**Kick-off: six-axis painting robot on its pedestal**

Finishing shops still spray racks of small parts by hand in solvent booths, and the result varies with the painter. We need a six-axis painting robot on its own pedestal to do this work. We sell through dealers. Their fitters install and repair it in the booth with hand tools, so wearing parts must be replaceable there. Plan on 300 a year.

- **Load:** 10 kg on the tool face, its centre of gravity up to 150 mm ahead of the face and 50 mm off the axis.
- **Axis speeds:** 140, 140 and 160 deg/s for the main axes; 375, 430 and 545 deg/s for the wrist.
- **Reach to the wrist's centre:** 1.4 m from the upright axis. At 1 m out, from 1.0 to 2.8 m above the floor. At 2 m height, in to 0.6 m.
- **Turning:** waist 280 degrees, each wrist axis two full turns. The gun must tilt 120 degrees from the line of the arm.
- **Gun lines:** three air, one paint. None may hang outside the wrist, where it would touch wet work.
- **Accuracy:** the gun's tip stays within 5 mm of its path when it reverses.
- **Booth:** explosive atmosphere, zone 1, to IEC 60079. Clean air at 4 to 6 bar is available, 250 l/min at most.
- **Safety:** a main axis that runs away at full speed must be stopped mechanically.
- **Site:** four M20 floor anchors on a 620 mm square; pedestal within 850 mm square; 700 kg in all.
- **Supply:** 200 V, 5 kW. The controller stands outside the booth and is a separate project.
- **Cost:** 30,000 dollars to make, without controller.

Processes and suppliers are open.

# The design

**What ten kilograms asks of each axis**

The worst case is the arm stretched level. I estimate the upper arm at 52 kg, the forearm at 49 and the wrist at 11. The shoulder then holds 9.81 × (52 × 0.37 + 49 × 1.1 + 11 × 1.63 + 10 × 1.85) = about 1,075 N m. The elbow holds about 335 N m.

At the first wrist axis the load's lever is at most 96 + 77 + 150 + 50 = 373 mm. That is 37 N m, plus about 9 for the wrist's own weight. By the same bound the second axis sees at most 27 N m from the load, and the third 5.

**Two links side by side**

The work hangs between 1.0 and 2.8 m, so the shoulder stands at 1,982 mm. The lowest point at 1 m out is then 1.4 m from the shoulder. Links of 800 and 784 mm reach it with the elbow still bent.

Work at 0.6 m needs the elbow folded by 136 degrees. With both links in one plane, as in a forked elbow, they would overlap for some 280 mm from the elbow. So the forearm swings beside the upper arm, and each joint hangs on one reducer. The upper arm lies outboard of the shoulder's bearing and the forearm inboard, so their tilting moments partly cancel.

The offset twists the upper arm with about 70 kg × 9.81 × 0.2 m = 140 N m. It is therefore a ribbed tray, closed to a box by a 4.76 mm plate with 29 M6 screws.

A spring balancer would relieve the shoulder, but it adds pivots that collect overspray and must follow 240 degrees of travel. The chosen servo holds the arm without one.

**Main joints with a hole through them**

A servo on the joint's axis would block the way for cables and push them outside. I use hollow cycloidal reducers with their own main bearings, and set each servo to one side on a spur stage.

- Waist and shoulder: 33.6 × 103/27 = 128. The 3 kW servo gives 14.3 × 128 × 0.8 = about 1,460 N m against 1,075. The reducer bears 3,675 at peaks.
- Elbow: 32.5 × 93/27 = 112, and about 435 N m against 335. The peak is 1,225.

At 140 deg/s the large servo turns at 2,990 rpm. Its 3 kW at 14.3 N m correspond to 2,000 rpm, so full speed is for short moves. Waist and shoulder share one drive, which saves cost and dealer stock.

Nine M12 screws hold the shoulder by friction: 9 × 50 kN × 0.15 × 0.08 m = 5,400 N m. In the upper arm's narrowest section even the full 3,675 N m gives under 15 MPa.

**A wrist the hoses go through**

A wrist with a crosswise pivot puts its bearings in the hoses' way. Three rolls on slanted axes leave the middle open. Two bends of 60 degrees would give just 120; I take 70, which gives 140, and a 40 mm passage.

Two turns mean twisting the hoses 360 degrees each way over about 230 mm, which they won't bear. A bought four-way rotary union in the tool tube takes the turning. The tool train's bevel pairs are 1:1, so the tube turns as the flange does, and the short hoses ahead of it only flex.

The three 400 W servos stay in the forearm, where they are protected and nearer the elbow. With 16:1 gearheads and ring gears of 68/17, 63/22 and 58/27 teeth they drive the first housing and two concentric tubes. Rated torques are 54, 52 and 22 N m.

Ring and bevel gears are 42CrMo4 with hardened teeth. Grinding the bevel teeth would cut backlash, but cost rules it out: they are barrel-finished and set with shims. Two 3 mm pins carry each small bevel gear: 45 N m / 46 mm = 978 N each, or 138 MPa in shear. Hardened stainless elbows keep hoses and grease apart.

**Keeping solvent vapour out**

Six flameproof motors with their own junction boxes would load the arm. Instead, one stream of clean air sweeps the connector pot, conduit, turret, upper arm and forearm, through the hollow joints, to a valve on the elbow lid. A 2 mm bleed passes about 150 l/min at 4 bar and 210 at 6. The 200 V and 24 V supplies wait until a flow switch has seen 120 l/min for five minutes. Then a valve in the cabinet's air line closes, a throttle beside it keeps up the pressure, and a pressure switch watches. Every lid has an FKM gasket.

**Cables inside, paint outside**

Fine-stranded wires in a loose braid run on the joints' axes and twist there. Steel sleeves with nylon liners keep them off the fast shafts.

Paint must not run through the pressurised space, so the gun's hoses lie outside. Behind the upper arm they form a U that rolls in an antistatic tray and pays out for the elbow. They enter a scoop just before the wrist.

**A joint that runs away**

Each main joint has a stop bolted to the reducer's flange, with one hardened dowel under its nose. Aluminium slugs meet lugs 1 degree beyond the travel and crush. I estimate 565 J at the shoulder and 141 at the elbow. Slugs of 22 and 11 mm would take 570 and 144, with almost no margin, so they are 30 and 15 mm long and take about 777 and 196. The 212 and 55 J in hand cover errors in these estimates and the arm's weight, which adds up to 1,075 × 15 / 144 = 112 J and 335 × 7.5 / 104 = 24 J while they crush to half their length. They don't cover a servo that still drives, so the slugs must grow. They are 13 and 9 mm thick, which keeps them from buckling and the blow at the shoulder near 89 kN. The base is ductile iron for its lug's sake; its weight loads no drive.

**Making 300 a year**

Die-casting tools would not pay at this volume. Turret, arms and wrist housings are sand-cast in A356-T6, with main walls of 8 to 10 mm in turret and arms, 1.5 degrees of draft, and machining only at seats. The pedestal is welded from cut S235. Shafts, tubes and gears are turned. Servos, reducers, bearings, union, gun and paint valves are bought.

**Building and repairing it**

A plate on the pedestal's four studs is levelled first, then base, turret, upper arm and forearm go on in turn. The shoulder's and elbow's screws are tightened through the upper arm's open side. The wrist is built and shimmed on the bench. It slides on as a unit, and its three meshes are found one after another. Harness and hoses go in before the covers close. Fitters reach drives and loom behind screwed covers.

**Check against the brief**

- Load: met for holding; the rated torques exceed the static loads on all six axes. Acceleration is to be tested.
- Speeds: to be tested. The gearing gives them singly. The later wrist shafts also turn with the rolls before them, so all three cannot run at full speed in the same sense together.
- Reach: met. 1,584 mm; at 1 m out from about 0.86 to 3.2 m; 0.6 m is within the elbow's travel.
- Turning: met. Waist 312 degrees, wrist axes 1,080 each, tilt 140.
- Gun lines: met; all four pass inside the wrist.
- Accuracy: to be tested. Backlash at the last axis alone is about 36 arc minutes, or 1.3 mm at the gun's tip, 120 mm off that axis. The other axes and gearheads add to it.
- Booth: air and protection not yet met. The purge alone uses up to 210 l/min by calculation. The 40 left can't feed the gun, so after the five minutes the cabinet throttles the purge to what holds the pressure; that flow and the gun's are to be measured. The encoders' battery in the pot stays live without purge air, so its circuit must be made intrinsically safe or otherwise protected for zone 1. The whole protection is then to be tested.
- Runaway: not met where wrist or gun reaches turret or base before the elbow's stop, as told below; else to be tested. The slugs take an estimated 777 J against 565 at the shoulder, and 196 against 141 at the elbow. The crash is to be tested with the servo still driving, which adds to the energy: at the shoulder its rated torque alone brings 1,460 × 15 / 144 = 152 J. With the arm's weight that makes 565 + 112 + 152 = 829 J, so the slug there crushes to less than half its length. At the elbow 141 + 24 + 31 = 196 J leaves nothing in hand. Both sizes of slug must be enlarged before release, and the blow worked out again. The waist has the shoulder's slugs but swings the turret too; its energy is still to be worked out. After a crash the slugs are renewed and the reducer inspected.
- Site: met. The anchors fit; the pedestal is 728 mm square, under 770 over door and cable; estimated mass 616 kg.
- Supply: 200 V met; 5 kW to be tested, as the servos' ratings add up to 8.7 kW; the controller must keep their joint draw within the supply.
- Hand-tool service: to be tested.
- Cost: not costed; the parts list must be priced at 300 a year and set against the 30,000 dollars. Sand castings, the shared drive and unground bevels serve it.

Weak spots still open: the loom twists hard at the elbow, the hoses there bend to 35 mm where 40 is usual, and their conduits bend tightly near the ends of the waist's and shoulder's travel. All three are wearing parts, but the loom's twist and the conduits' bends must be checked against their makers' limits. I don't accept the bend for the paint hose, which could burst and spray solvent: the hoses' way round the elbow must be widened to 40 mm and its clearances checked. The elbow's single lug lets it fold to 163 degrees. The wrist's centre is then 235 mm from the shoulder's axis, and the wrist touches the turret, so the controller must keep that zone free. In a runaway it can't, so with the upper arm raised the elbow must be stopped before that contact, but beyond the 136 degrees needed. The angle is to be worked out with the gun on: with the upper arm 41.5 degrees above level, its teaching pointer meets the base at 138 degrees. The model that follows still has the 35 mm bend, the single lug, the small slugs and the unprotected battery circuit, and all four must be put right before it is released. With the upper arm level the wrist strikes the base even before 136 degrees, where its centre is 800 - 784 × cos 44° = 236 mm from the upright axis, and no lug at shoulder or elbow can prevent it, as the work needs both angles, though not together: there a safety monitor, separate from the motion control, must cut the power in time for the brakes to stop the arm. The monitor sits in the cabinet, and I make it a demand on the controller's project. How far the arm runs on is to be measured. The brief wants a mechanical stop; whether the brakes may serve as one there is a question to the buyer, not answered yet.

design.py (build123d, millimetres) builds the pieces and their assembly, and ends with product, the parts list, where each made piece names the folder of its shop programs. Its other words: bodies: what moves as one, the first standing still; joins: how the copies of a body hold; joints: a tree, each at 0 in the pose drawn; couples: gears, screws, belts and cables; order: each copy with the way it comes from, and how far; show: about six seconds of the product at work; stands: false if it is held, hung or bolted down; mounted: what a wall, door or bench holds; carries: the load of its use; yearly: how many are made in a year; spec: the ratings, loads, sizes and flows of such a product; drives: what moves each axis; tools: tool points with their payload; harnesses: wires and cables with their ends, holds and runs, cut to length. Part 1 of 5:

FILE: design.py
"""Six-axis painting robot with an arched base and a hollow oblique wrist, on its pedestal."""
import math
from functools import cache
from types import SimpleNamespace as Sizes

from build123d import *

WAIST_ANGLE, SHOULDER_ANGLE, ELBOW_ANGLE, NOSE_ANGLE, GUN_ANGLE = 10, 41.5, -95, 54, 146

# The controller's limits; the buffers of the stops meet their lugs OVERRUN beyond them
WAIST_RANGE, SHOULDER_RANGE, ELBOW_RANGE, OVERRUN = (-156, 156), (-30, 210), (-162, 162), 1

# Drawn cup needle bearing HK1010 on the nose of each wrist pinion
NEEDLE_BEARING_BORE = 10  # shaft diameter, inside the needles
NEEDLE_BEARING_OD = 14  # outside diameter, once pressed in
NEEDLE_BEARING_L = 10  # width
NEEDLE_BEARING_NEEDLE = 1.5  # needle diameter
NEEDLE_BEARING_N = 18  # needles
NEEDLE_BEARING_WALL = 0.5  # cup wall

# Shop standards
DRAFT = 1.5
LEAN = math.tan(math.radians(DRAFT))
EDGE = 0.5  # lead-in chamfer
BLEND = 5  # between the walls of a casting
POINT = 0.3  # length of a 118 degree drill point, in diameters
BOND = 0.03  # a shaft that is set with retaining compound is so much under its bore
FIT = 0.02  # a bearing ring is so tight on its seat
SLIP = 0.06  # a spigot is so much under its bore
GROOVE_W, GROOVE_DEPTH = 2.7, 1.6  # squeezes a cord of 2 by a fifth
SEAL_LEAD, SEAL_RISE = 3, 1  # the taper over which a lip seal goes onto its track
NIP = 0.1  # a retainer stands so far off its housing, and so clamps the bearing
GASKET, GASKET_SET = 1, 0.85  # as cut, and as squeezed
PITCH = {3: 0.5, 4: 0.7, 5: 0.8, 6: 1, 8: 1.25, 10: 1.5, 12: 1.75, 16: 2, 20: 2.5}
CLEAR = {3: 3.4, 4: 4.5, 5: 5.5, 6: 6.6, 8: 9, 10: 11, 12: 13.5, 16: 17.5, 20: 22}
HEAD = {3: 5.5, 4: 7, 5: 8.5, 6: 10, 8: 13, 10: 16, 12: 18}  # ISO 4762
HEX_KEY = {3: 2.5, 4: 3, 5: 4, 6: 5, 8: 6, 10: 8, 12: 10}

# Diamond pins clock what a pilot or a round dowel centres; their lands stand across the line to it
CARRIER_PIN = Sizes(d=8, shank=12, head=10, land=2, play=SLIP)
DIAMOND_PIN = Sizes(d=6, shank=7, head=7, land=1, play=0.03)

# Pedestal and adapter plate
PEDESTAL_W, PEDESTAL_H, PEDESTAL_WALL, PLATE_T = 728, 1140, 4.76, 19.05
FOOT_T, FOOT_OPENING, ANCHOR_PITCH = 12.7, 540, 620
WALL_W, WALL_H = PEDESTAL_W - PEDESTAL_WALL, PEDESTAL_H - FOOT_T - PLATE_T
HATCH_W, HATCH_H, HATCH_Z, HATCH_LAP, DOOR_T = 480, 920, WALL_H / 2, 24, 2.66  # floor anchors and connector pot are reached through it
PLATE_W, PLATE_GAP, STUD_PITCH = 650, 17.8, 568
CABLE_R, CABLE_ANGLE, CABLE_HOLE, FITTING_PCD = 284, 15, 52, 96

# Connector pot: z points down from the adapter plate
POT_AT, POT_W, POT_L, POT_R, POT_H, POT_FLOOR = (-228, -60), 190, 250, 45, 280, 10
SHELF_W, SHELF_L, SHELF_T, PILLAR_L, PILLAR_PITCH = 128, 188, 4.76, 110, (100, 160)
POWER_SOCKET = Sizes(at=(-26, 0), hole=(36, 112), screws=(32, 130))  # heavy-duty bulkhead housing, size 24
SIGNAL_SOCKET = Sizes(at=(28, 24), hole=(36, 66), screws=(32, 83))  # heavy-duty bulkhead housing, size 10
SWITCH_SOCKET_AT, AIR_INLET_AT, BATTERY_AT, BATTERY_SCREWS = (46, -58), (0, -82), (42, 0), [(0, -44), (0, 44)]
POWER_GLAND_AT, SMALL_GLANDS_AT = (-26, 0), [(28, -50), (28, 0), (28, 50)]
PURGE_BLEED = 2  # passes about 150 l/min at 4 bar and 210 at 6, where the flow switch asks for 120

# Base
BASE_H, CROWN_Z, CROWN_R, BASE_TOP_R, BASE_R, BASE_WALL = 360, 335, 208, 178, 250, 22
CROWN_T, CROWN_SPOT, CROWN_RING = 31, 3, 120
ARCH_FOOT, ARCH_TOP, ARCH_H, ARCH_R = 292, 156, 248, 62
BOLT_R, PAD_IN, PAD_OUT, PAD_W, PAD_T = 290, 222, 338, 80, 30
CONDUIT_D, CONDUIT_BORE, CONDUIT_BEND, CONDUIT_Z, CONDUIT_RIBS = 72, 60, 160, 72, 44
CUFF_D, CUFF_L, CUFF_START = 82, 26, 24
MOUTH_PCD, MOUTH_L, MOUTH_BORE, MOUTH_PILOT, MOUTH_RING, CONDUIT_GRIP, CLAMP_W = 104, 44, 50, 16, -9, CONDUIT_D - 1.5, 12
CONDUIT_TAIL, SPIGOT_L = 54, 34  # the hose's level end, and the elbow's spigot in it
INSERT_D, INSERT_BORE, INSERT_H, INSERT_VENT, TRUNK_D = CABLE_HOLE + 1, 19, 16, 8, 14
INSERT_LIP, INSERT_LIP_T, INSERT_SET = 59, 3, 2.4  # its lip as moulded, and as squeezed
DRESS_D, BAND_LEAN = 36, (12, 0)  # the nearer clip leans its conduit away from the arm

# Turret and hood
SHOULDER_Z, TURRET_HALF, TURRET_R, TURRET_FOOT, TURRET_KNEE = 445, 180, 158, 46, 260
TURRET_NEAR, TURRET_FAR, TURRET_ROUND, TURRET_WALL = 148, 116, 36, 8
NECK_R, NECK_GAP, NECK_H, SKIRT_R = 174, 3, 108, 165
SHOULDER_SEAT, SEAT_R = 152, 150
HOOD_FACE, HOOD_FOOT, HOOD_INSET, RIM_W, RIM_T = 120, 120, 6, 18, 14
HOOD_H, HOOD_FLANGE, HOOD_WALL = 76, 8, 6
SHOULDER_MOTOR_ANGLE = 240
TAG_L, TAG_W, TAG_T, TAG_HOLES, TAG_HEIGHTS = 170, 38, 6.35, (-66, -22, 22, 66), (78, 392)
WITNESS_W, WITNESS_L, WITNESS_T, WITNESS_SCREWS = 12, 100, 1.52, [(0, -42), (0, 0), (0, 42)]
BAND_Z, BAND_Y, BAND_PITCH = 92, -40, 84

# Upper arm: z is measured from the waist axis toward the cover
UPPER_ARM, SHOULDER_R, ELBOW_R, FLANK_R = 800, 187, 124, 2600
ARM_BACK, ARM_RIM, COVER_T, COVER_EDGE, COVER_SCREWS = 222, 306, 4.76, 11, 29
ARM_WALL, ARM_RIBS, CLIP_BOSSES, CLIP_BOSS_Y, CLIP_BOSS_Z = 10, (230, 400, 570), (290, 510), -20, 256
ARM_SKIRT_GAP, SHOULDER_SKIRT_R = 3, 176
SPOT_FACE = 2  # under the washers of the carrier screws
HOSE_BOSSES, HOSE_BOSS_Z, HOSE_CLIP_ANGLES = ((224, -110), (400, -95)), ARM_BACK - 10, (-25, 72)
TRAY_AT, TRAY_L, TRAY_W, TRAY_H, TRAY_T, TRAY_R, TRAY_FOOT = (390, 9), 250, 142, 27, 2.3, 6, 19
TRAY_BELL, TRAY_BELL_R, TRAY_DRAFT, TRAY_SCREW_PITCH = 60, 160, 5, (180, TRAY_W + 22)
AIR_HOSES, BUNDLE_D = (8, 8, 6), 18  # the gun's three air hoses, and all five hoses that cross the elbow
HOSE_BORE = {4: 2, 6: 4, 8: 5, 10: 6}  # the larger hoses have thick walls, which keep them open in tight bends

# Forearm: x along it, z toward the upper arm
FOREARM, FOREARM_SHIFT, FOREARM_END = 784, 60, 655
FOREARM_HALF, FOREARM_SIDE, DRUM_R, ELBOW_SEAT = 113, 93, 120, 97
FOREARM_ROUNDS, FOREARM_END_SIDE = (42, 72), 98
FOREARM_WALL, END_WALL = 8, 22
LID_FACE, LID_HALF, LID_END, LID_RIM = 46, 109, 545, 16
LID_H, BULGE_H, BULGE_END = 46, 158, 185
VENT_X, VENT_T = 480, 11  # the purge air leaves by the lid, beyond the last motors
SCOOP_START, SCOOP_END, SCOOP_W, SCOOP_FLOOR = 555, 635, 57, -26
COMB_AT, COMB_L, COMB_H, COMB_EAR, COMB_PITCH, COMB_SCREWS = (457, -3), 9, 11, 4, 8.5, [(0, -19), (0, 19)]
SADDLE_X, SADDLE_L, SADDLE_W, ELBOW_BOSS, GUSSET_END, GUSSET_Y = 198, 48, 150, (110, 66), 150, 18
FLAT_END, FLAT_L, FLAT_W, FLAT_DEPTH, FLAT_ANGLE = 634, 36, 48, 3, 34  # the sunk flats beside the scoop
MOTOR_PLATE_X, MOTOR_PLATE_T, LUG_L, LUG_Y, LUG_W, LEDGE_Z, LEDGE_T = 450, 12, 36, 81, 20, 18, 12
MOTOR_PLATE_H, MOTOR_PLATE_Y = 122, -13

# Paint gear under the forearm: z points away from its two pads
GEAR_SIDE, VALVE_X, REGULATOR_X, REGULATOR_PAD_L, VALVE_FOOT, VALVE_SCREWS = 20, 126, 436, 104, 5, [(0, -25), (0, 25)]
ANGLE_L, ANGLE_X, ANGLE_BACK, ANGLE_FACE, ANGLE_H, ANGLE_T, ANGLE_R = 92, 19, 34, 75, 44, 2.66, 3  # the valve bracket
ANGLE_CLIP, ANGLE_THROTTLE, CLIP_ANGLE, THROTTLE_ANGLE = (-5, 16), (57, 35), 105, 18  # x and z on its face; the clamp points the way the hoses leave the elbow's skirt
KEEL_X, KEEL_Z, KEEL_ANGLE = 236, 26, -10  # the tie mount that holds the paint hose ahead of its coil
PAINT_Z, BONNET_Z, PILOT_TUBE, PILOT_WALL, PILOT_PIPE_L, PILOT_ANGLE = 24, 56, 6, 1, 80, 14
PUSH_IN_BORE = PILOT_TUBE - 0.15  # a push-in fitting's collet and seal bite into its tube
PIPE_D, PIPE_WALL, PIPE_LEGS, PIPE_BEND, PIPE_R, SOCKET_DEPTH = 6.35, 0.9, (16, 72), 18, 40, 10

# Main drives: z = 0 is the seat of the reducer's flange, +z points to the servo
SERVO_3KW = Sizes(side=130, flange=12, pilot=110, pcd=145, screw=8, body=160, brake=42, encoder=32, shaft=22, out=46, plug=28, signal=0)
SERVO_1500W = Sizes(side=100, flange=10, pilot=95, pcd=115, screw=6, body=120, brake=36, encoder=28, shaft=22, out=42, plug=21, signal=90)
SERVO_400W = Sizes(side=60, flange=8, pilot=0, pcd=70, screw=4, body=70, brake=32, encoder=24, shaft=14, out=36, plug=0)
LARGE = Sizes(od=293, flange=20, pcd=272, bolt=10, body=244, wall=20, back=24, out=60, carrier=200, carrier_pcd=160, carrier_bolt=12,
              sleeve=50, seal=(72, 8), teeth=103, ratio=33.6, case_r=104, case_pcd=188, case_bolt=8, washer=24,
              stop_r=158, nose=22, heel=8, lug=19, buffer=30, buffer_d=13, buffer_r=144, stop_pin=12, servo=SERVO_3KW)
SMALL = Sizes(od=222, flange=16, pcd=204, bolt=8, body=180, wall=16, back=20, out=50, carrier=146, carrier_pcd=116, carrier_bolt=10,
              sleeve=40, seal=(62, 7), teeth=93, ratio=32.5, case_r=92, case_pcd=168, case_bolt=6, washer=20,
              stop_r=111, nose=12, heel=4, lug=14, buffer=15, buffer_d=9, buffer_r=104, stop_pin=10, servo=SERVO_1500W)
MODULE, BACKLASH, PINION_TEETH, GEAR_W, GEAR_LIFT = 1.5, 0.1, 27, 18, 7
RECESS, CASE_BOLTS, CARRIER_BOLTS, GEAR_SCREWS, CHAMBER = 4, 12, 9, 6, 29
CASE_PILOT, SERVO_PILOT, SERVO_RING, SLEEVE_WALL, SLEEVE_LINER = 3, 4, 80, 3, 2
STOP_ARC, STOP_LEDGE, STOP_GAP, STOP_PIN_ROOM, DRAIN_WAY = 92, 5, 2, 1, 16
PILOT_HOLE = CLEAR[6]  # at each carrier's drain and dowel
HEEL_H, LUG_BLEND = 3, 2  # a heel backs the root of a stop's nose, and a blend that of a lug
BUFFER_PEG, BUFFER_PEG_L, SHOULDER_MEETS = 3, 5, 28  # the shoulder's lugs are aluminium, and so wider than the waist's
CASE_ANGLES = (52, 116, 180, 244, 308)
BOARD_L, BOARD_W, BOARD_T, BOARD_X, BOARD_HOLES, STANDOFF = 96, 40, 1.6, -56, (32, 88), 10
BOARD_TRUNK, BOARD_PORTS = (0, -36), [(-9, -25), (9, -25), (-9, -13), (9, -13)]
TIE_X, TIE_Y, TIE_W, TIE_T, TIE_HOLES = -9, 30, 42, 2.66, (48, 64)
TIE_H, ELBOW_TIE_H, TIE_CLIP = 124, 186, (-20, 10)  # the elbow turns furthest, and so has the tallest bracket
GREASE_AT = (0, -56)
ZERO_D, ZERO_DEPTH = 4, 6  # reamed holes on both sides of each joint take the two pins of its zeroing gauge

# Wrist: sizes along an axis are measured from its crossing point
BEND, CROSSINGS, PASSAGE = 70, 102, 40
LINER_D, LINER_BODY, LINER_BORE, LINER_BEND, TUBE_START = 42, 43.2, 43, 23, 24.2
LINER_TRACK, LINER_LEG, LINER_LEAD, LINER_RISE = 18, 27, 1.5, 0.4  # a ground track on each leg, with a taper for its seal
LINER_RIB, LINER_SEAL_W, LINER_SEAL_FIT = (19.5, 21), 3, 0.08  # a rotary seal is pressed into each small bevel gear, against its rib
LINER_SEAT, LINER_FLANGE, LINER_EDGE, LINER_HUB, LINER_SPOT, LINER_SKIM, LINER_BLEND = 8, 3, 12, 45, 11, 0.5, 0.8  # the flange that locates a liner in its housing
KNEE_LINER = Sizes(pilot=100, pcd=90, spread=30, legs=(LINER_LEG, LINER_LEG))
DOME_LINER = Sizes(pilot=71, pcd=62, spread=55, legs=(LINER_LEG, LINER_LEG))
UNION_FRONT, UNION_SCREW, UNION_CORE, UNION_SQUARE, UNION_PORT_PITCH = 70, 131, 24, 32, 16  # the rotary union in the tool tube
LOCK_D, LOCK_T, LOCK_PLAY, LOCK_PCD, LOCK_PIN_DEPTH = 59.6, 1.52, 0.6, 50, 3.6  # the plate that keeps its stem from turning
WRIST_BACK, WRIST_BASE_D, WRIST_RING_D, WRIST_SPIGOT, WRIST_ROOM = FOREARM_END - FOREARM, 194, 164, 182, (173, 159)
WRIST_LUG_T, WRIST_BOLTS, WRIST_BAND, KNEE_BEAD = 18, (200, 48), -72, 6
NAME_PAD_W, NAME_PAD_L, NAME_PAD_ANGLE = 56, 30, 294
WRIST_O_RING = 175
KNEE_START, KNEE_END, KNEE_D, KNEE_TIP_D, KNEE_BORE, KNEE_CORE = 43, 58, 150, 130, 109, 100
DOME_R, NOSE_FACE, NOSE_D, NOSE_END = 53, 40, 94, 62
RIDGE_D, RIDGE_Z = 104, 21  # the collar for the nose stands out of the dome
DOME_FOOT, DOME_BORE, DOME_STEP, DOME_CORE, NOSE_SPIGOT = 54, 67, 9, 52, DOME_LINER.pilot
FLANGE_D, FLANGE_FACE, FLANGE_PCD = 70, 77, 56
RACE, SEAL_W = 8, 5  # slim crossed roller bearings and lip seals
ROLL_BEARING, BEND_BEARING, TUBE_BEARING, CORE_BEARING = 130, 100, 70, 50  # their bores
ROLL_JOURNAL, BEND_JOURNAL = ROLL_BEARING - SLIP / 2, BEND_BEARING - SLIP / 2
TUBE_SEAT, CORE_SEAT, JOURNAL = TUBE_BEARING + 2 * RACE - FIT, CORE_BEARING + 2 * RACE - FIT, 17 + FIT / 2
ROLL_SEAT, ROLL_WEB, ROLL_PILOT, ROLL_LAND, BEND_LAND, FLANGE_LAND = -61, 4, 3.5, 136, 104, 56
ROLL_RING_PCD, ROLL_HUB_PCD, BEND_RING_PCD, BEND_HUB_PCD, NOSE_PCD, BEND_RING_T = 155, 120, 122, 77, 81, 10
# The ring gears step down toward the forearm, so each passes clear of the pinions before its own as the wrist goes on.
# The pinions stand out by different leads, so the three meshes are found one after another, by turning flange, dome and knee.
ROLL_MESH = Sizes(ring=68, pinion=17, face=-79, lead=0.5)
BEND_MESH = Sizes(ring=63, pinion=22, face=-98, lead=2.5)
TOOL_MESH = Sizes(ring=58, pinion=27, face=-118, lead=4.5)
MESHES, RING_W = (ROLL_MESH, BEND_MESH, TOOL_MESH), 10
BEVEL_MODULE, BEVEL_CONE, BEVEL_BACKLASH = 3, 90 - BEND / 2, 0.06  # stub teeth
RING_BACKLASH = 0.06  # like every backlash here it comes off each gear of a pair
SHIM = 0.3  # one at each side of a tube's bearings, picked at a dry build to set its bevel gears' mesh
CAGE_D, CAGE_BORE, CAGE_TOP, CAGE_PLAY, CAGE_ANGLES = 150, 107, -68, 1.5, (50, 130, 215, 348)
PINION_LAP = 0.5
TUBE_LEAD = 1.7  # the tool tube's taper for the forearm's seal ends short of the lip's track
LARGE_BEVEL = Sizes(teeth=35, od=106, toe=87)
SMALL_BEVEL = Sizes(teeth=21, od=64.5, toe=49, bore=46)
BEVEL_WEB, BEVEL_SEAT, BEVEL_PIN = 34.5, 36, 32
SHAFT_ANGLES, SHAFT_END, COUPLING_X, COUPLING_L, GEARHEAD_L = (162, 18, 315), 14, 464, 44, 60

# Gun
BRACKET_T, BRACKET_W, BRACKET_BEND, BRACKET_R, BRACKET_DROP, BRACKET_LEG, BRACKET_TIP = 4.76, 46, 36, 8, 46, 76, 28
WINDOW_W, WINDOW_TOP, WINDOW_FOOT = 22, 13, 43
GUN_D, GUN_WAIST_D, GUN_NECK_D, PISTON_D, CAP_D, CAP_L = 38, 32, 21, 29, 25, 17
GUN_AXIS, GUN_NOSE, GUN_SCREWS = 28, 86, (53, 67)
GUN_PORT_X, GUN_PORTS_AT = 16, ((9, 53), (-21, 39), (21, 39), (-9, 53))
POINTER_L, POINTER_W, POINTER_WIRE, COLLAR_D, COLLAR_T = 150, 32, 3, 42, 6.35
THUMB_L, KNOB_D, KNOB_L, KNOB_ANGLE = 10, 10, 16, 150

UP = (Align.CENTER, Align.CENTER, Align.MIN)
DOWN = (Align.CENTER, Align.CENTER, Align.MAX)
FLIP = Rot(180, 0, 0)


def polar(r, angle):
    return r * math.cos(math.radians(angle)), r * math.sin(math.radians(angle))


def circle_of(pcd, count, start=0):
    return [polar(pcd / 2, start + 360 * k / count) for k in range(count)]


def corners(w, h, x=0):
    return [(x + i * w / 2, j * h / 2) for i, j in ((1, 1), (-1, 1), (-1, -1), (1, -1))]


def at(points, z=0, frame=Location(), under=False):
    """A place at each point of a face; under turns it to a face that looks down."""
    return [frame * Pos(x, y, z) * (FLIP if under else Location()) for x, y in points]


for drive in (LARGE, SMALL):
    drive.offset = MODULE * (drive.teeth + PINION_TEETH) / 2
    drive.face = drive.out - RECESS  # from the flange seat to the driven casting
    drive.top = drive.back + GEAR_LIFT - 1 + drive.servo.out
    drive.chamber = MODULE * (drive.teeth + 2) + 4.5
    drive.hub, drive.sleeve_l = drive.sleeve + 26, drive.out - 6 + drive.top
    drive.bolts = circle_of(drive.pcd, CASE_BOLTS, 15)
    drive.carrier_bolts = circle_of(drive.carrier_pcd, CARRIER_BOLTS)
    drive.stop_bolts, drive.plain_bolts = drive.bolts[-2:] + drive.bolts[:2], drive.bolts[2:-2]
    drive.stop_pin_at, drive.stop_pin_depth = (drive.pcd / 2, 0), drive.flange - 4  # as deep in the stop as in the flange
    drive.stop_in = drive.body / 2 + STOP_GAP
    drive.stop_foot = drive.face - drive.flange - drive.lug - STOP_GAP  # the nose stands on it, as high as the lug
    drive.dowel = polar(drive.carrier_pcd / 2, 180)
    drive.drain = polar(drive.carrier_pcd / 2 - 4, 60)
    drive.case_bolts = [polar(drive.case_pcd / 2, a) for a in CASE_ANGLES]
    drive.gear_screws = circle_of(drive.sleeve + 15, GEAR_SCREWS, 30)
    drive.sleeve_screws = circle_of(drive.sleeve + 20, 3, 60)
    drive.servo_screws = [(drive.offset + x, y) for x, y in circle_of(drive.servo.pcd, 4, 45)]

CABLE_AT = polar(-CABLE_R, CABLE_ANGLE)
FITTING_SCREWS = [(CABLE_AT[0] + x, CABLE_AT[1] + y) for x, y in circle_of(FITTING_PCD, 2, 90 + CABLE_ANGLE)]
FOOT_BOLTS = circle_of(2 * BOLT_R, 4, 45)
LARGE.meets, SMALL.meets = (180 - limit - OVERRUN for _, limit in (WAIST_RANGE, ELBOW_RANGE))  # from a stop's nose to the lug that it meets
SHOULDER_LUGS = [SHOULDER_MOTOR_ANGLE - limit + side * (SHOULDER_MEETS + OVERRUN) for limit, side in zip(SHOULDER_RANGE, (1, -1))]
SHOULDER_FACE, ELBOW_FACE = SHOULDER_SEAT + LARGE.face, FOREARM_SHIFT + ELBOW_SEAT + SMALL.face
ARM_HUB = ARM_BACK + ARM_WALL + 4
DOOR_SCREWS = [(x * (HATCH_W + HATCH_LAP) / 2, y * (HATCH_H + HATCH_LAP) / 6) for x in (-1, 1) for y in (-3, -1, 1, 3)]
SOCKET_SCREWS = [(socket.at[0] + x, socket.at[1] + y) for socket in (POWER_SOCKET, SIGNAL_SOCKET) for x, y in corners(*socket.screws)]
POT_IN_PLATE = Pos(*POT_AT) * FLIP
BATTERY_IN_PLATE = POT_IN_PLATE * Pos(*BATTERY_AT)
PLATE_EARTHS = [POT_IN_PLATE * Pos(-10, 86), *at([(-290, 70), (-60, 305)], PLATE_T)]
TOP_EARTH, CROWN_EARTH, ARM_EARTH, LUG_T = (-160, 344), polar(82, 140), (368, 24), 0.8
SHAFT_R = MODULE * (ROLL_MESH.ring + ROLL_MESH.pinion) / 2
SHAFTS = [polar(SHAFT_R, a) for a in SHAFT_ANGLES]
CAGE_SCREWS, CAGE_DOWELS = [polar(SHAFT_R, a) for a in CAGE_ANGLES], circle_of(2 * SHAFT_R, 2, 90)
LUG_X = MOTOR_PLATE_X + MOTOR_PLATE_T + 20
LUG_SCREWS, LUG_DOWELS = corners(18, 2 * LUG_Y, LUG_X), [(LUG_X, -LUG_Y), (LUG_X, LUG_Y)]
WRIST_IN_FOREARM = Plane((FOREARM, 0, 0), x_dir=(0, -1, 0), z_dir=(1, 0, 0)).location
OBLIQUE = Rot(0, BEND, 0)


# ---------------------------------------------------------------- features

def tapped(places, d, depth):
    """Blind threads, drilled three pitches deeper."""
    core, floor = round(d - PITCH[d], 1), depth + 3 * PITCH[d]
    with BuildPart(mode=Mode.PRIVATE) as hole:
        revolve(half_section((0, 0), (d, 0), (d, -depth), (core, -depth), (core, -floor), (0, -floor - POINT * core), edge=0), Axis.Z)
    with Locations(*places):
        add(hole.part, mode=Mode.SUBTRACT)


def drilled(places, d, depth):
    with Locations(*places):
        Cylinder(d / 2, depth, align=DOWN, mode=Mode.SUBTRACT)


def seat(places, d, depth):
    """A bore with a lead-in."""
    drilled(places, d, depth)
    with Locations(*places):
        Cone(d / 2 - EDGE, d / 2 + EDGE, 2 * EDGE, align=DOWN, mode=Mode.SUBTRACT)


def boss(places, d, height):
    """A drafted boss under each place."""
    with Locations(*places):
        Cone(d / 2 + 2 * LEAN * height, d / 2, height, align=DOWN)


def hex_nut(place, flats, height):
    """The hexagon of a fitting, standing on a place."""
    with BuildSketch(Plane(place)) as outline:
        RegularPolygon(flats / 2, 6, major_radius=False)
    extrude(outline.sketch, height)


def half_section(*points, edge=EDGE):
    """The section of a turned piece through (diameter, z), with its square outside corners broken."""
    flat = [Vector(d / 2, z) for d, z in points]
    if sum(a.cross(b).Z for a, b in zip(flat, flat[1:] + flat[:1])) < 0:
        flat.reverse()
    outline = []
    for before, corner, after in zip(flat[-1:] + flat, flat, flat[1:] + flat[:1]):
        come, go = corner - before, after - corner
        square = corner.X > 0 and come.normalized().cross(go.normalized()).Z > 0.99 and min(come.length, go.length) > 2.2 * edge > 0
        outline += [corner - come.normalized() * edge, corner + go.normalized() * edge] if square else [corner]
    with BuildSketch(Plane.XZ) as sketch:
        Polygon(*[(p.X, p.Y) for p in outline], align=None)
    return sketch.sketch


def pad(w, h, r, plane):
    with BuildSketch(plane) as sketch:
        RectangleRounded(w, h, r)
    return sketch.sketch


def half_tooth(r, teeth, module, backlash):
    """Half the angle, in degrees, of a 20 degree involute tooth at radius r."""
    pressure = math.radians(20)
    roll = math.acos(min(1, module * teeth / 2 * math.cos(pressure) / r))
    return math.degrees((math.pi / 2 - backlash / module) / teeth + math.tan(pressure) - pressure - math.tan(roll) + roll)


def tip_d(teeth):
    return MODULE * (teeth + 2)


def tooth_gaps(teeth, z, backlash=RING_BACKLASH):
    """The gaps of a spur gear that has a tooth on +x."""
    r = MODULE * teeth / 2
    root, out = r - 1.25 * MODULE, r + 1.1 * MODULE
    low = max(root, r * math.cos(math.radians(20)))
    flank = [(s, 180 / teeth - half_tooth(s, teeth, MODULE, backlash)) for s in (root, low, (low + out) / 2, out)]
    with BuildSketch() as gap:
        with BuildLine():
            for side in (1, -1):
                ThreePointArc(*[polar(s, side * a) for s, a in flank[1:]])
                if low > root:
                    Line(*[polar(s, side * a) for s, a in flank[:2]])
            for s, a in (flank[0], flank[-1]):
                ThreePointArc(polar(s, a), (s, 0), polar(s, -a))
        make_face()
    with BuildSketch(Plane.XY.offset(z)) as gaps:
        with PolarLocations(0, teeth, 180 / teeth):
            add(gap.sketch)
    return gaps.sketch


def bevel_flank(teeth):
    """Root, pitch and tip points of one flank of the gap on +x, on the back cone; the apex is the origin."""
    cos, sin = polar(1, BEVEL_CONE)
    r = BEVEL_MODULE * teeth / 2
    back, virtual, points = r / cos, teeth / cos, []
    for s in (back - BEVEL_MODULE, back, back + 1.2 * BEVEL_MODULE):
        u, v = polar(s, 180 / virtual - half_tooth(s, virtual, BEVEL_MODULE, BEVEL_BACKLASH))
        points.append(Vector(r + (u - back) * cos, v, r * cos / sin - (u - back) * sin))
    return points


def face_cone(gear):
    """The two ends of a bevel gear's face cone, as (diameter, z)."""
    reach = BEVEL_MODULE * gear.teeth / 2 / math.sin(math.radians(BEVEL_CONE))
    slope = math.tan(math.radians(BEVEL_CONE) + math.atan(0.75 * BEVEL_MODULE / reach))
    return [(d, d / 2 / slope) for d in (gear.toe, gear.od)]


def bevel_teeth(gear):
    """Cuts straight bevel teeth, one of them on +x."""
    left = bevel_flank(gear.teeth)
    right = [Vector(p.X, -p.Y, p.Z) for p in left]
    ends = []
    for f in ((gear.toe / 2 - 1) / left[2].X, (gear.od / 2 + 1) / left[0].X):
        with BuildLine() as rim:
            for flank in (left, right):
                ThreePointArc(*[p * f for p in flank])
            for k in (0, 2):
                Line(left[k] * f, right[k] * f)
        ends.append(Face(rim.wire()))
    with BuildPart() as gap:
        loft(ends, ruled=True)
    with PolarLocations(0, gear.teeth, 180 / gear.teeth):
        add(gap.part, mode=Mode.SUBTRACT)


def key_seat(d, z, size, length):
    """A DIN 6885 seat on the +y side of a shaft."""
    with BuildSketch(Plane((0, d / 2 - 0.6 * size, z), x_dir=(0, 0, 1), z_dir=(0, 1, 0))) as slot:
        SlotOverall(length, size)
    extrude(slot.sketch, size, mode=Mode.SUBTRACT)


def keyway_depth(d, size):
    return d / 2 + 0.4 * size + 0.3


def keyway(d, size, length):
    Box(size, keyway_depth(d, size), length, align=(Align.CENTER, Align.MIN, Align.MIN), mode=Mode.SUBTRACT)


def across(d, z):
    """Two opposite places on a diameter, for cross pins."""
    return [Pos(0, 0, z) * Rot(turn, 0, 0) * Pos(0, 0, d / 2) for turn in (90, -90)]


def radial(r, angle, z):
    """A place on a round side; its z points outward."""
    return Rot(0, 0, angle) * Pos(r, 0, z) * Rot(0, 90, 0)


def mount_holes(mounts):
    return [place * Pos(x, 0) for place in mounts for x in (-9.5, 9.5)]


def along_rim(face, count, start):
    """Points at even steps round an outline, the first nearest to start."""
    rim = face.faces()[0].outer_wire()
    first = min(range(2000), key=lambda k: (rim.position_at(k / 2000) - Vector(start)).length) / 2000
    points = [rim.position_at((first + k / count) % 1) for k in range(count)]
    return [(round(p.X, 1), round(p.Y, 1)) for p in points]


# ---------------------------------------------------------------- pedestal and base

def make_pedestal_wall():
    with BuildPart() as wall:
        Box(WALL_W, WALL_H, PEDESTAL_WALL, align=(Align.CENTER, Align.MIN, Align.MIN))
    return wall.part


def make_pedestal_back():
    with BuildPart() as wall:
        add(make_pedestal_wall())
        extrude(pad(HATCH_W, HATCH_H, 20, Plane((0, HATCH_Z, 0))), PEDESTAL_WALL, mode=Mode.SUBTRACT)
        drilled(at(DOOR_SCREWS, PEDESTAL_WALL, Pos(0, HATCH_Z)), 5, PEDESTAL_WALL)
    return wall.part


def make_pedestal_door():
    with BuildPart() as door:
        extrude(pad(HATCH_W + 2 * HATCH_LAP, HATCH_H + 2 * HATCH_LAP, 10, Plane.XY), DOOR_T)
        drilled(at(DOOR_SCREWS, DOOR_T), CLEAR[5], DOOR_T)
    return door.part


def make_pedestal_foot():
    with BuildPart() as foot:
        with BuildSketch():
            Rectangle(PEDESTAL_W, PEDESTAL_W)
            RectangleRounded(FOOT_OPENING, FOOT_OPENING, 60, mode=Mode.SUBTRACT)
            with Locations(corners(ANCHOR_PITCH, ANCHOR_PITCH)):
                Circle(CLEAR[20] / 2, mode=Mode.SUBTRACT)
        extrude(amount=FOOT_T)
    return foot.part


def make_pedestal_top():
    with BuildPart() as top:
        Box(PEDESTAL_W, PEDESTAL_W, PLATE_T, align=UP)
        extrude(Pos(*POT_AT) * pot_outline(-5), PLATE_T, mode=Mode.SUBTRACT)
        drilled(at(corners(STUD_PITCH, STUD_PITCH), PLATE_T), 16, PLATE_T)
        drilled(at([TOP_EARTH], PLATE_T), 6, PLATE_T)
    return top.part


def make_adapter_plate():
    with BuildPart() as plate:
        extrude(pad(PLATE_W, PLATE_W, 3, Plane.XY), PLATE_T)
        drilled(at([CABLE_AT], PLATE_T), CABLE_HOLE, PLATE_T)
        drilled(at(corners(STUD_PITCH, STUD_PITCH), PLATE_T), CLEAR[16], PLATE_T)
        drilled(at(FOOT_BOLTS, PLATE_T), 20, PLATE_T)
        drilled(at(FITTING_SCREWS, PLATE_T), 6, PLATE_T)
        tapped(at(pot_screws(), 0, POT_IN_PLATE) + at(BATTERY_SCREWS, 0, BATTERY_IN_PLATE), 5, 10)
        tapped(at(corners(*PILLAR_PITCH), 0, POT_IN_PLATE) + PLATE_EARTHS, 6, 12)
    return plate.part


def pot_outline(inset):
    with BuildSketch(mode=Mode.PRIVATE) as outline:
        RectangleRounded(POT_W - 2 * inset, POT_L - 2 * inset, POT_R - inset)
    return outline.sketch


@cache
def pot_screws():
    return along_rim(pot_outline(RIM_W / 2 - 1), 10, (0, POT_L))


def pot_dome(wall, depth):
    with BuildPart() as dome:
        extrude(pot_outline(RIM_W - 2 + wall), depth, taper=DRAFT)
        fillet(dome.faces().sort_by(Axis.Z)[-1].edges(), 12 - wall)
    return dome.part


def pot_skin():
    with BuildPart() as skin:
        extrude(pot_outline(0), HOOD_FLANGE, taper=DRAFT)
        add(pot_dome(0, POT_H + 3))
        fillet(skin.edges(Select.NEW).filter_by_position(Axis.Z, 1, HOOD_FLANGE + 1), 2.5)
    return skin.part


def make_connector_pot():
    """Keeps the sockets and the cabinet's plugs inside the purged room; the cabinet's cables come in by its glands."""
    with BuildPart() as pot:
        add(pot_skin())
        split(bisect_by=Plane.XY.offset(POT_H), keep=Keep.BOTTOM)
        add(pot_dome(HOOD_WALL, POT_H - POT_FLOOR), mode=Mode.SUBTRACT)
        drilled(at(pot_screws(), HOOD_FLANGE), CLEAR[5], HOOD_FLANGE)
        drilled(at([POWER_GLAND_AT], POT_H), 32, POT_FLOOR)
        drilled(at(SMALL_GLANDS_AT, POT_H), 20, POT_FLOOR)
    return pot.part


def make_pot_gasket():
    return gasket(pot_outline(0), pot_outline(RIM_W), pot_screws(), 5)


def make_connector_plate():
    """A shelf in the pot. The socket of the purge switches stands 50 from every other terminal."""
    with BuildPart() as plate:
        with BuildSketch():
            RectangleRounded(SHELF_W, SHELF_L, 18)
            for socket in (POWER_SOCKET, SIGNAL_SOCKET):
                with Locations(socket.at):
                    RectangleRounded(*socket.hole, 3, mode=Mode.SUBTRACT)
        extrude(amount=SHELF_T)
        drilled(at(corners(*PILLAR_PITCH), SHELF_T), CLEAR[6], SHELF_T)
        drilled(at(SOCKET_SCREWS, SHELF_T), 4, SHELF_T)
        drilled(at([AIR_INLET_AT], SHELF_T), 10, SHELF_T)
        drilled(at([SWITCH_SOCKET_AT], SHELF_T), 16, SHELF_T)
    return plate.part


def base_skin():
    with BuildPart() as skin:
        with BuildSketch(Plane.XZ) as side:
            Polygon((0, 0), (BASE_R, 0), (CROWN_R, CROWN_Z), (BASE_TOP_R, BASE_H - 4), (BASE_TOP_R - 0.2, BASE_H), (0, BASE_H), align=None)
            fillet(side.vertices().sort_by_distance((CROWN_R, CROWN_Z))[0], 6)
            fillet(side.vertices().sort_by_distance((BASE_TOP_R, BASE_H - 4))[0], 4)
        revolve(axis=Axis.Z)
        with BuildSketch():
            with PolarLocations((PAD_IN + PAD_OUT) / 2, 4, 45):
                RectangleRounded(PAD_OUT - PAD_IN, PAD_W, 14)
        extrude(amount=PAD_T, taper=2 * DRAFT)
        fillet(skin.edges(Select.NEW).filter_by_position(Axis.Z, PAD_T - 1, PAD_T + 1), 12)
        extrude(Pos(0, 0, BASE_H) * Rot(0, 0, 180) * stop_lug(LARGE, LARGE.stop_r - 2, LARGE.meets), LARGE.lug, taper=DRAFT)
        fillet(skin.edges(Select.LAST).group_by(Axis.Z)[0], LUG_BLEND)
    return skin.part


def base_room():
    """The inside of the bell, with its four arches."""
    with BuildPart() as room:
        with BuildSketch(Plane.XZ) as side:
            corner = (CROWN_R - BASE_WALL, BASE_H - CROWN_T)
            Polygon((0, 0), (BASE_R - BASE_WALL, 0), corner, (0, corner[1]), align=None)
            fillet(side.vertices().sort_by_distance(corner)[0], 20)
        revolve(axis=Axis.Z)
        for plane in (Plane.XZ, Plane.YZ):
            with BuildSketch(plane) as arch:
                Polygon((-ARCH_FOOT / 2, 0), (ARCH_FOOT / 2, 0), (ARCH_TOP / 2, ARCH_H), (-ARCH_TOP / 2, ARCH_H), align=None)
                fillet(arch.vertices().group_by(Axis.Y)[-1], ARCH_R)
            extrude(amount=PAD_OUT, both=True)
        with Locations((0, 0, BASE_H - CROWN_T)):
            Cone(LARGE.sleeve / 2 + 7, LARGE.sleeve / 2 + 3, 7, align=UP)  # leads the conduit mouth's O-ring into the cable way
    return room.part


def carrier_seat(drive, frame, thickness):
    """Recess, cable way, bolt ring, dowel and a way to the grease drain of a reducer's carrier, in the face z = 0 of frame."""
    seat([frame], drive.carrier, RECESS)
    drilled([frame], drive.sleeve + 10, thickness)
    drilled(at(drive.carrier_bolts, 0, frame), CLEAR[drive.carrier_bolt], thickness)
    drilled(at([drive.dowel], -RECESS, frame), CARRIER_PIN.d, CARRIER_PIN.shank)
    drilled(at([drive.dowel], 0, frame), PILOT_HOLE, thickness)  # the dowel stops on the step, and is driven out from behind
    drilled(at([drive.drain], 0, frame), DRAIN_WAY, thickness)


BASE_ZERO = [radial(CROWN_R + 1.5, 270, CROWN_Z - 10)]
CROWN_SPOTS = at(LARGE.carrier_bolts, BASE_H - CROWN_T, under=True)  # spot faces for the washers of the carrier screws


def make_base():
    with BuildPart() as base:
        add(base_skin())
        add(base_room(), mode=Mode.SUBTRACT)
        carrier_seat(LARGE, Pos(0, 0, BASE_H), CROWN_T)
        ring_groove(CROWN_RING, BASE_H - RECESS)
        drilled(CROWN_SPOTS, LARGE.washer + 1, CROWN_SPOT)
        drilled(BASE_ZERO, ZERO_D, ZERO_DEPTH)
        drilled(at(FOOT_BOLTS, PAD_T), CLEAR[20], PAD_T)
        tapped(at([*circle_of(MOUTH_PCD, 3), CROWN_EARTH], BASE_H - CROWN_T, under=True), 6, 12)
    return base.part


MOUTH_D = LARGE.sleeve + 10 - SLIP


def make_conduit_mouth():
    """Its pilot seals in the crown's machined cable way; the conduit is clamped on its spigot."""
    pilot, ring = MOUTH_D, [MOUTH_RING + side * GROOVE_W / 2 for side in (-1, 1)]
    with BuildPart() as mouth:
        revolve(half_section((MOUTH_BORE, -MOUTH_PILOT), (pilot, -MOUTH_PILOT), (pilot, 0), (MOUTH_PCD + 16, 0), (MOUTH_PCD + 16, 6), (CONDUIT_BORE + 1, 6),
                             (CONDUIT_BORE + 1, MOUTH_L - 4), (CONDUIT_BORE - 2, MOUTH_L), (MOUTH_BORE, MOUTH_L), edge=1), Axis.Z)
        revolve(half_section(*[(pilot, z) for z in ring], *[(pilot - 2 * GROOVE_DEPTH, z) for z in ring[::-1]], edge=0), Axis.Z, mode=Mode.SUBTRACT)
        drilled(at(circle_of(MOUTH_PCD, 3), 6), CLEAR[6], 6)
    return mouth.part


def make_conduit():
    """Ribbed hose: level where it leaves the elbow, upright under the crown."""
    rise = BASE_H - CROWN_T - 10 - CONDUIT_Z - CONDUIT_BEND
    turn = Pos(-CONDUIT_BEND, 0, CONDUIT_BEND)
    steps = [turn * Rot(0, 90 - 45 * k / CONDUIT_RIBS, 0) * Pos(CONDUIT_BEND, 0, 0) for k in range(2 * CONDUIT_RIBS + 1)]
    ends = steps[0] * Pos(0, 0, -CONDUIT_TAIL), steps[-1] * Pos(0, 0, rise)
    with BuildPart() as hose:
        for place, d in [(ends[0], CONDUIT_D), *((p, CONDUIT_D - 5 * (k % 2)) for k, p in enumerate(steps)), (ends[1], CONDUIT_D)]:
            with BuildSketch(Plane(place)):
                Circle(d / 2)
        loft(ruled=True)
        with BuildLine() as path:
            Line(ends[0].position, steps[0].position)
            ThreePointArc(steps[0].position, steps[CONDUIT_RIBS].position, steps[-1].position)
            Line(steps[-1].position, ends[1].position)
        with BuildSketch(Plane(ends[0])):
            Circle(CONDUIT_BORE / 2)
        sweep(path=path.wire(), mode=Mode.SUBTRACT)
    return hose.part

def make_conduit_elbow():
    """The conduit is clamped on its spigot, behind the bead."""
    reach, d = CABLE_R - CONDUIT_BEND - CONDUIT_TAIL, CONDUIT_BORE + 1
    level = Pos(0, 0, CONDUIT_Z) * Rot(0, 90, 0)
    with BuildPart() as elbow:
        with BuildSketch():
            SlotOverall(FITTING_PCD + 18, 64, rotation=90)
        extrude(amount=6)
        revolve(level * Pos(0, 0, reach) * half_section((MOUTH_BORE, 0), (d, 0), (d, SPIGOT_L - 9), (d + 1.5, SPIGOT_L - 8), (d + 1.5, SPIGOT_L - 6),
                                                        (CONDUIT_BORE - 2, SPIGOT_L), (MOUTH_BORE, SPIGOT_L), edge=0), Axis(level))
        for ball, neck, arm, mode in ((42, 30, 37, Mode.ADD), (37, CABLE_HOLE / 2, MOUTH_BORE / 2, Mode.SUBTRACT)):
            Cylinder(neck, CONDUIT_Z, align=UP, mode=mode)
            with Locations(level):
                Sphere(ball, mode=mode)
                Cylinder(arm, reach, align=UP, mode=mode)
        drilled(at(circle_of(FITTING_PCD, 2, 90), 6), CLEAR[6], 6)
        drilled([FLIP], INSERT_LIP + 1, INSERT_SET)
    return elbow.part


def make_sealing_insert():
    """The elbow squeezes its lip onto the adapter plate. It grips the trunk, and lets the pot's purge air through three spare holes."""
    with BuildPart() as insert:
        revolve(half_section((INSERT_BORE, 0), (INSERT_LIP, 0), (INSERT_LIP, INSERT_LIP_T), (INSERT_D, INSERT_LIP_T), (INSERT_D, INSERT_H - 2),
                             (CABLE_HOLE - 1, INSERT_H), (INSERT_BORE, INSERT_H), edge=0), Axis.Z)
        drilled(at(circle_of((CABLE_HOLE + INSERT_BORE) / 2, 3), INSERT_H), INSERT_VENT, INSERT_H)
    return insert.part


def make_conduit_cuff():
    """Stretches by 2% over the hose, and keeps it from kinking at the spigot's tip."""
    with BuildPart() as cuff:
        revolve(half_section((CONDUIT_GRIP, 0), (CUFF_D, 0), (CUFF_D, CUFF_L), (CONDUIT_GRIP, CUFF_L), edge=1), Axis.Z)
    return cuff.part


# ---------------------------------------------------------------- turret

def turret_outline(inset, foot, corner=12):
    """The turret from the side: upright flanks, a slight knee, a round top about the shoulder."""
    rise = SHOULDER_Z - TURRET_KNEE
    lean = math.degrees(math.acos(TURRET_R / math.hypot(TURRET_HALF, rise)) - math.atan2(rise, TURRET_HALF))
    x, y = polar(TURRET_R - inset, lean)
    half, knee = TURRET_HALF - inset, TURRET_KNEE - inset * math.tan(math.radians(lean / 2))
    with BuildSketch() as outline:
        with BuildLine():
            Polyline((-x, SHOULDER_Z + y), (-half, knee), (-half, foot), (half, foot), (half, knee), (x, SHOULDER_Z + y))
            ThreePointArc((x, SHOULDER_Z + y), (0, SHOULDER_Z + TURRET_R - inset), (-x, SHOULDER_Z + y))
        make_face()
        fillet(outline.vertices().group_by(Axis.Y)[1], 600 - inset)
        fillet(outline.vertices().group_by(Axis.Y)[0], corner)
    return outline.sketch


def hood_outline(inset):
    return turret_outline(HOOD_INSET + inset, HOOD_FOOT + inset, 60 - inset)


@cache
def hood_screws():
    return along_rim(hood_outline(RIM_W / 2), 14, (0, 0))


def turret_block(inset, foot, far):
    """The body between its two side faces, drafted from the middle, with the edge toward the arm rounded."""
    with BuildPart() as block:
        extrude(Plane.XZ * turret_outline(inset, -60, 50), TURRET_NEAR - inset, taper=DRAFT)
        fillet(block.faces().sort_by(Axis.Y)[0].edges(), TURRET_ROUND - inset)
        split(bisect_by=Plane(Pos(0, 0, foot) * Rot(0 if inset else -1.1, 0, 0)))
        fillet([e for e in block.faces().sort_by(Axis.Z)[0].edges() if e.center().Y < -1], 3 if inset else 8)
        mirror(about=Plane.XZ)
        split(bisect_by=Plane.XZ.offset(-far))
    return block.part


SHOULDER_IN_TURRET = Pos(0, 0, SHOULDER_Z) * Rot(90, 0, 0)
J2_IN_TURRET = SHOULDER_IN_TURRET * Pos(0, 0, SHOULDER_SEAT) * Rot(0, 0, SHOULDER_MOTOR_ANGLE) * FLIP
HOOD_IN_TURRET = Plane((0, HOOD_FACE, 0), x_dir=(-1, 0, 0), z_dir=(0, 1, 0)).location
TAG_PADS = [Plane((x, 12, z), x_dir=(0, 1, 0), z_dir=(1, 0, 0)).location for x, z in zip((TURRET_HALF + 2, TURRET_R + 10), TAG_HEIGHTS)]
BAND_PAD = Plane((-TURRET_HALF - 2, BAND_Y, BAND_Z), x_dir=(0, 1, 0), z_dir=(-1, 0, 0)).location
BAND_SCREWS = at(circle_of(BAND_PITCH, 2, 180), 0, BAND_PAD)
WITNESS_PAD = Plane((0, -NECK_R - 1, NECK_H / 2), x_dir=(1, 0, 0), z_dir=(0, -1, 0)).location
SENSE_PAD = Plane((-TURRET_HALF - 2, 0, 150), x_dir=(0, 0, 1), z_dir=(-1, 0, 0)).location
WITNESS_ZERO = (0, -21)
TURRET_ZERO = [WITNESS_PAD * Pos(*WITNESS_ZERO), SHOULDER_IN_TURRET * radial(SEAT_R + 1, 120, SHOULDER_SEAT - 12)]
FLANK_SCREW = Pos(-TURRET_HALF, 0, 220) * Rot(0, 0, DRAFT) * Pos(0, -88) * Rot(0, -90, 0)  # shuts a spare thread for a hose clip
NECK_SCREW = radial(NECK_R, 0, 11)  # shuts the hole by which the skirt is drained


def turret_skin():
    with BuildPart() as skin:
        add(turret_block(0, TURRET_FOOT, TURRET_FAR))
        revolve(Rot(0, 0, 90) * half_section((0, NECK_GAP), (2 * NECK_R, NECK_GAP), (2 * NECK_R, NECK_H - 3), (2 * NECK_R - 6, NECK_H), (0, NECK_H + 10), edge=0), Axis.Z)
        fillet(skin.edges(Select.NEW), BLEND)
        boss([SHOULDER_IN_TURRET * Pos(0, 0, SHOULDER_SEAT)], 2 * SEAT_R, TURRET_ROUND + 4)
        extrude(HOOD_IN_TURRET * Pos(0, 0, -6) * hood_outline(0), 6, taper=DRAFT)
        for place in TAG_PADS:
            extrude(pad(TAG_L, TAG_W, 8, Plane(place)), -12)
        extrude(pad(BAND_PITCH + 24, 24, 8, Plane(BAND_PAD)), -8)
        boss([SENSE_PAD], 22, 8)
        extrude(pad(WITNESS_W, WITNESS_L, 2, Plane(WITNESS_PAD)), -4)
    return skin.part


def turret_room():
    floor = LARGE.face + LARGE.wall
    with BuildPart() as room:
        add(turret_block(TURRET_WALL, floor, HOOD_FACE - RIM_T))
        fillet(room.faces().sort_by(Axis.Y)[-1].edges(), 2.5)
        with Locations((0, 0, floor)):
            Cylinder(LARGE.body / 2 + 6, NECK_H - TURRET_WALL - floor, align=UP)
        with Locations(J2_IN_TURRET):
            Cylinder(SEAT_R + 2, LARGE.wall, align=UP, mode=Mode.SUBTRACT)
        extrude(HOOD_IN_TURRET * hood_outline(RIM_W), -RIM_T - 2)
    return room.part


def reducer_seat(drive, frame):
    """Bore and bolt ring for a reducer's case, in the wall above z = 0 of frame."""
    seat([frame * FLIP], drive.body, drive.wall + 1)
    tapped(at(drive.bolts, 0, frame, under=True), drive.bolt, drive.wall + 2 * PITCH[drive.bolt])


def make_turret():
    with BuildPart() as turret:
        add(turret_skin())
        add(turret_room(), mode=Mode.SUBTRACT)
        Cylinder(SKIRT_R, LARGE.face, align=UP, mode=Mode.SUBTRACT)
        reducer_seat(LARGE, Pos(0, 0, LARGE.face))
        reducer_seat(LARGE, J2_IN_TURRET)
        tapped(at(hood_screws(), 0, HOOD_IN_TURRET), 5, 9)
        drilled([p * Pos(x, 0) for p in TAG_PADS for x in TAG_HOLES[::3]], 5, 16)
        drilled(BAND_SCREWS, 6, 14)
        drilled([SENSE_PAD], 10, 14)
        drilled(at(WITNESS_SCREWS, 0, WITNESS_PAD), 4, 12)
        drilled([NECK_SCREW, FLANK_SCREW], 6, 12)
        drilled(TURRET_ZERO, ZERO_D, ZERO_DEPTH)
    return turret.part


def hood_dome(wall):
    with BuildPart() as dome:
        extrude(hood_outline(RIM_W - 2 + wall), HOOD_H - wall, taper=3)
        fillet(dome.faces().sort_by(Axis.Z)[-1].edges(), 30 - wall)
    return dome.part


def hood_skin():
    with BuildPart() as skin:
        extrude(hood_outline(0), HOOD_FLANGE, taper=DRAFT)
        add(hood_dome(0))
        fillet(skin.edges(Select.NEW).filter_by_position(Axis.Z, 1, HOOD_FLANGE + 1), 2.5)
    return skin.part


def make_turret_hood():
    with BuildPart() as hood:
        add(hood_skin())
        add(hood_dome(HOOD_WALL), mode=Mode.SUBTRACT)
        drilled(at(hood_screws(), HOOD_FLANGE), CLEAR[5], HOOD_FLANGE)
    return hood.part


def gasket(outside, inside, screws, d):
    with BuildPart() as sheet:
        with BuildSketch():
            add(outside)
            add(inside, mode=Mode.SUBTRACT)
            with Locations(screws):
                Circle(CLEAR[d] / 2, mode=Mode.SUBTRACT)
        extrude(amount=GASKET)
    return sheet.part


def make_hood_gasket():
    return gasket(hood_outline(0), hood_outline(RIM_W), hood_screws(), 5)


def make_witness_strip():
    with BuildPart() as strip:
        extrude(pad(WITNESS_W, WITNESS_L, 2, Plane.XY), WITNESS_T)
        drilled(at([*WITNESS_SCREWS, WITNESS_ZERO], WITNESS_T), CLEAR[4], WITNESS_T)
    return strip.part


def make_turret_plate():
    """Two screws hold it; the two threads between them take process fittings."""
    with BuildPart() as plate:
        extrude(pad(TAG_L, TAG_W, 8, Plane.XY), TAG_T)
        drilled(at([(x, 0) for x in TAG_HOLES[::3]], TAG_T), CLEAR[5], TAG_T)
        drilled(at([(x, 0) for x in TAG_HOLES[1:3]], TAG_T), 6, TAG_T)
    return plate.part


# ---------------------------------------------------------------- upper arm

def arm_outline(inset, z=0):
    """Two round ends, joined by hollow flanks that touch both."""
    near, far = FLANK_R + SHOULDER_R, FLANK_R + ELBOW_R
    x = (near ** 2 - far ** 2 + UPPER_ARM ** 2) / (2 * UPPER_ARM)
    centre, elbow = Vector(x, math.sqrt(near ** 2 - x ** 2)), Vector(UPPER_ARM, 0)
    a = centre.normalized() * (SHOULDER_R - inset)
    b = elbow + (centre - elbow).normalized() * (ELBOW_R - inset)
    with BuildSketch(Plane.XY.offset(z)) as outline:
        with BuildLine():
            ThreePointArc(a, (inset - SHOULDER_R, 0), (a.X, -a.Y))
            RadiusArc((a.X, -a.Y), (b.X, -b.Y), FLANK_R + inset)
            ThreePointArc((b.X, -b.Y), (UPPER_ARM + ELBOW_R - inset, 0), b)
            RadiusArc(b, a, FLANK_R + inset)
        make_face()
    return outline.sketch


@cache
def cover_screws():
    return along_rim(arm_outline(COVER_EDGE), COVER_SCREWS, (-SHOULDER_R, 0))


def arm_tray(inset, top):
    with BuildPart() as tray:
        extrude(Pos(0, 0, top) * FLIP * arm_outline(inset), top - ARM_BACK - inset, taper=DRAFT)
        fillet(tray.faces().sort_by(Axis.Z)[0].edges(), 20 - inset)
    return tray.part


INNER_BOSSES = at([*((x, CLIP_BOSS_Y) for x in CLIP_BOSSES), ARM_EARTH], CLIP_BOSS_Z)
ARM_TIES = [Pos(x, y, ARM_BACK) * Rot(0, 0, turn) * FLIP for x, y, turn in ((602, -62, 65), (612, 68, 180))]
TRAY_IN_ARM, TRAY_SCREWS = Pos(*TRAY_AT, ARM_BACK) * FLIP, corners(*TRAY_SCREW_PITCH)
ARM_ENDS = ((LARGE, 0, SHOULDER_FACE, SHOULDER_SKIRT_R, SHOULDER_LUGS, SHOULDER_MEETS), (SMALL, UPPER_ARM, ELBOW_FACE, DRUM_R, [180], SMALL.meets))
ARM_ZERO = [Pos(x, 0) * radial(r, angle, face - drive.face + 12) for (drive, x, face, r, *_), angle in zip(ARM_ENDS, (30, 90))]
SPOT_FACES = [at(drive.carrier_bolts, ARM_HUB + SPOT_FACE, Pos(x, 0)) for drive, x, *_ in ARM_ENDS]


def stop_lug(drive, reach, meets):
    """Each flank lies flat on the buffer that meets it, and is higher than that buffer spreads."""
    flank = [(Rot(0, 0, meets) * Pos(x, -drive.nose / 2 - drive.buffer)).position for x in (drive.stop_in, reach)]
    with BuildSketch() as lug:
        Polygon(*[(p.X, -p.Y) for p in flank], *[(p.X, p.Y) for p in flank[::-1]], align=None)
    return lug.sketch


def arm_skin():
    """The tray, with a skirt round each reducer."""
    with BuildPart() as skin:
        add(arm_tray(0, ARM_RIM))
        for drive, x, face, r, lugs, meets in ARM_ENDS:
            lip, bore = face - drive.face + ARM_SKIRT_GAP, max(drive.od + 5, 2 * r - 26)
            revolve(Pos(x, 0) * half_section((0, face), (bore, face), (bore + 2, lip), (2 * r - 2, lip), (2 * r + 1.5, ARM_BACK + 24), (0, ARM_BACK + 24), edge=0),
                    Axis((x, 0, 0), (0, 0, 1)))
            fillet(skin.edges(Select.NEW), BLEND)
            for turn in lugs:
                extrude(Pos(x, 0, face) * Rot(0, 0, turn) * FLIP * stop_lug(drive, bore / 2 + 2, meets), drive.lug, taper=DRAFT)
                fillet(skin.edges(Select.LAST).filter_by(GeomType.LINE).group_by(Axis.Z)[-1], LUG_BLEND)
        boss(at(HOSE_BOSSES, HOSE_BOSS_Z, under=True), 22, 14)
        fillet(skin.edges(Select.NEW), 3)
    return skin.part


def arm_room():
    floor = ARM_BACK + ARM_WALL
    with BuildPart() as room:
        add(arm_tray(ARM_WALL, ARM_RIM - RIM_T - 4))
        fillet(room.faces().sort_by(Axis.Z)[-1].edges(), BLEND)
        extrude(arm_outline(2 * COVER_EDGE, ARM_RIM), -RIM_T - 6)
        with BuildPart(mode=Mode.SUBTRACT):
            with Locations([(x, 0, floor - 1) for x in ARM_RIBS]):
                Box(8, 2 * SHOULDER_R, 19, align=UP)
            with Locations([(UPPER_ARM / 2, y, floor - 1) for y in (-62, 62)]):
                Box(UPPER_ARM - 230, 8, 15, align=UP)
            for drive, x, *_ in ARM_ENDS:
                boss([Pos(x, 0, ARM_HUB + SPOT_FACE)], drive.carrier, 6 + SPOT_FACE)
            boss(INNER_BOSSES, 16, CLIP_BOSS_Z - floor + 1)
        fillet(room.edges(Select.NEW), 3)
    return room.part


def make_upper_arm():
    with BuildPart() as arm:
        add(arm_skin())
        add(arm_room(), mode=Mode.SUBTRACT)
        for (drive, x, face, *_), spots in zip(ARM_ENDS, SPOT_FACES):
            carrier_seat(drive, Pos(x, 0, face) * FLIP, ARM_HUB + SPOT_FACE - face)
            drilled(spots, drive.washer + 1, SPOT_FACE)
        drilled(ARM_ZERO, ZERO_D, ZERO_DEPTH)
        tapped(at(cover_screws(), ARM_RIM), 6, 12)
        tapped(INNER_BOSSES, 6, 12)
        tapped(at(HOSE_BOSSES, HOSE_BOSS_Z, under=True), 6, 12)
        tapped(mount_holes(ARM_TIES), 3, 6)
        tapped(at(TRAY_SCREWS, 0, TRAY_IN_ARM), 4, 6)
    return arm.part


def tray_section(x, skin=0):
    """The room in the hose tray, grown by skin; toward each mouth it widens along an arc."""
    grown = TRAY_BELL_R - math.sqrt((TRAY_BELL_R - skin) ** 2 - max(0, x + TRAY_BELL - TRAY_L / 2) ** 2)
    with BuildSketch(Plane.YZ.offset(x), mode=Mode.PRIVATE) as section:
        Trapezoid(TRAY_W + 2 * grown, TRAY_H + grown, 90 - TRAY_DRAFT, align=(Align.CENTER, Align.MIN))
        fillet(section.vertices().group_by(Axis.Y)[-1], TRAY_R + grown)
    return section.sketch


def tray_form(skin=0):
    straight = TRAY_L / 2 - TRAY_BELL
    with BuildPart(mode=Mode.PRIVATE) as form:
        extrude(tray_section(0, skin), straight)
        loft([tray_section(straight + k * TRAY_BELL / 4, skin) for k in range(5)])
        mirror(about=Plane.YZ)
    return form.part


def make_hose_tray():
    """The hoses lie in it in a U, which rolls forward and pays them out as the elbow opens; both mouths are belled, so that they slide over no edge."""
    with BuildPart() as tray:
        add(tray_form(TRAY_T))
        Box(TRAY_L, TRAY_W + 2 * TRAY_FOOT, TRAY_T, align=UP)
        add(tray_form(), mode=Mode.SUBTRACT)
        drilled(at(TRAY_SCREWS, TRAY_T), CLEAR[5], TRAY_T)
    return tray.part


def make_arm_cover():
    with BuildPart() as cover:
        extrude(arm_outline(0), COVER_T)
        drilled(at(cover_screws(), COVER_T), CLEAR[6], COVER_T)
    return cover.part


def make_arm_gasket():
    return gasket(arm_outline(0), arm_outline(2 * COVER_EDGE), cover_screws(), 6)
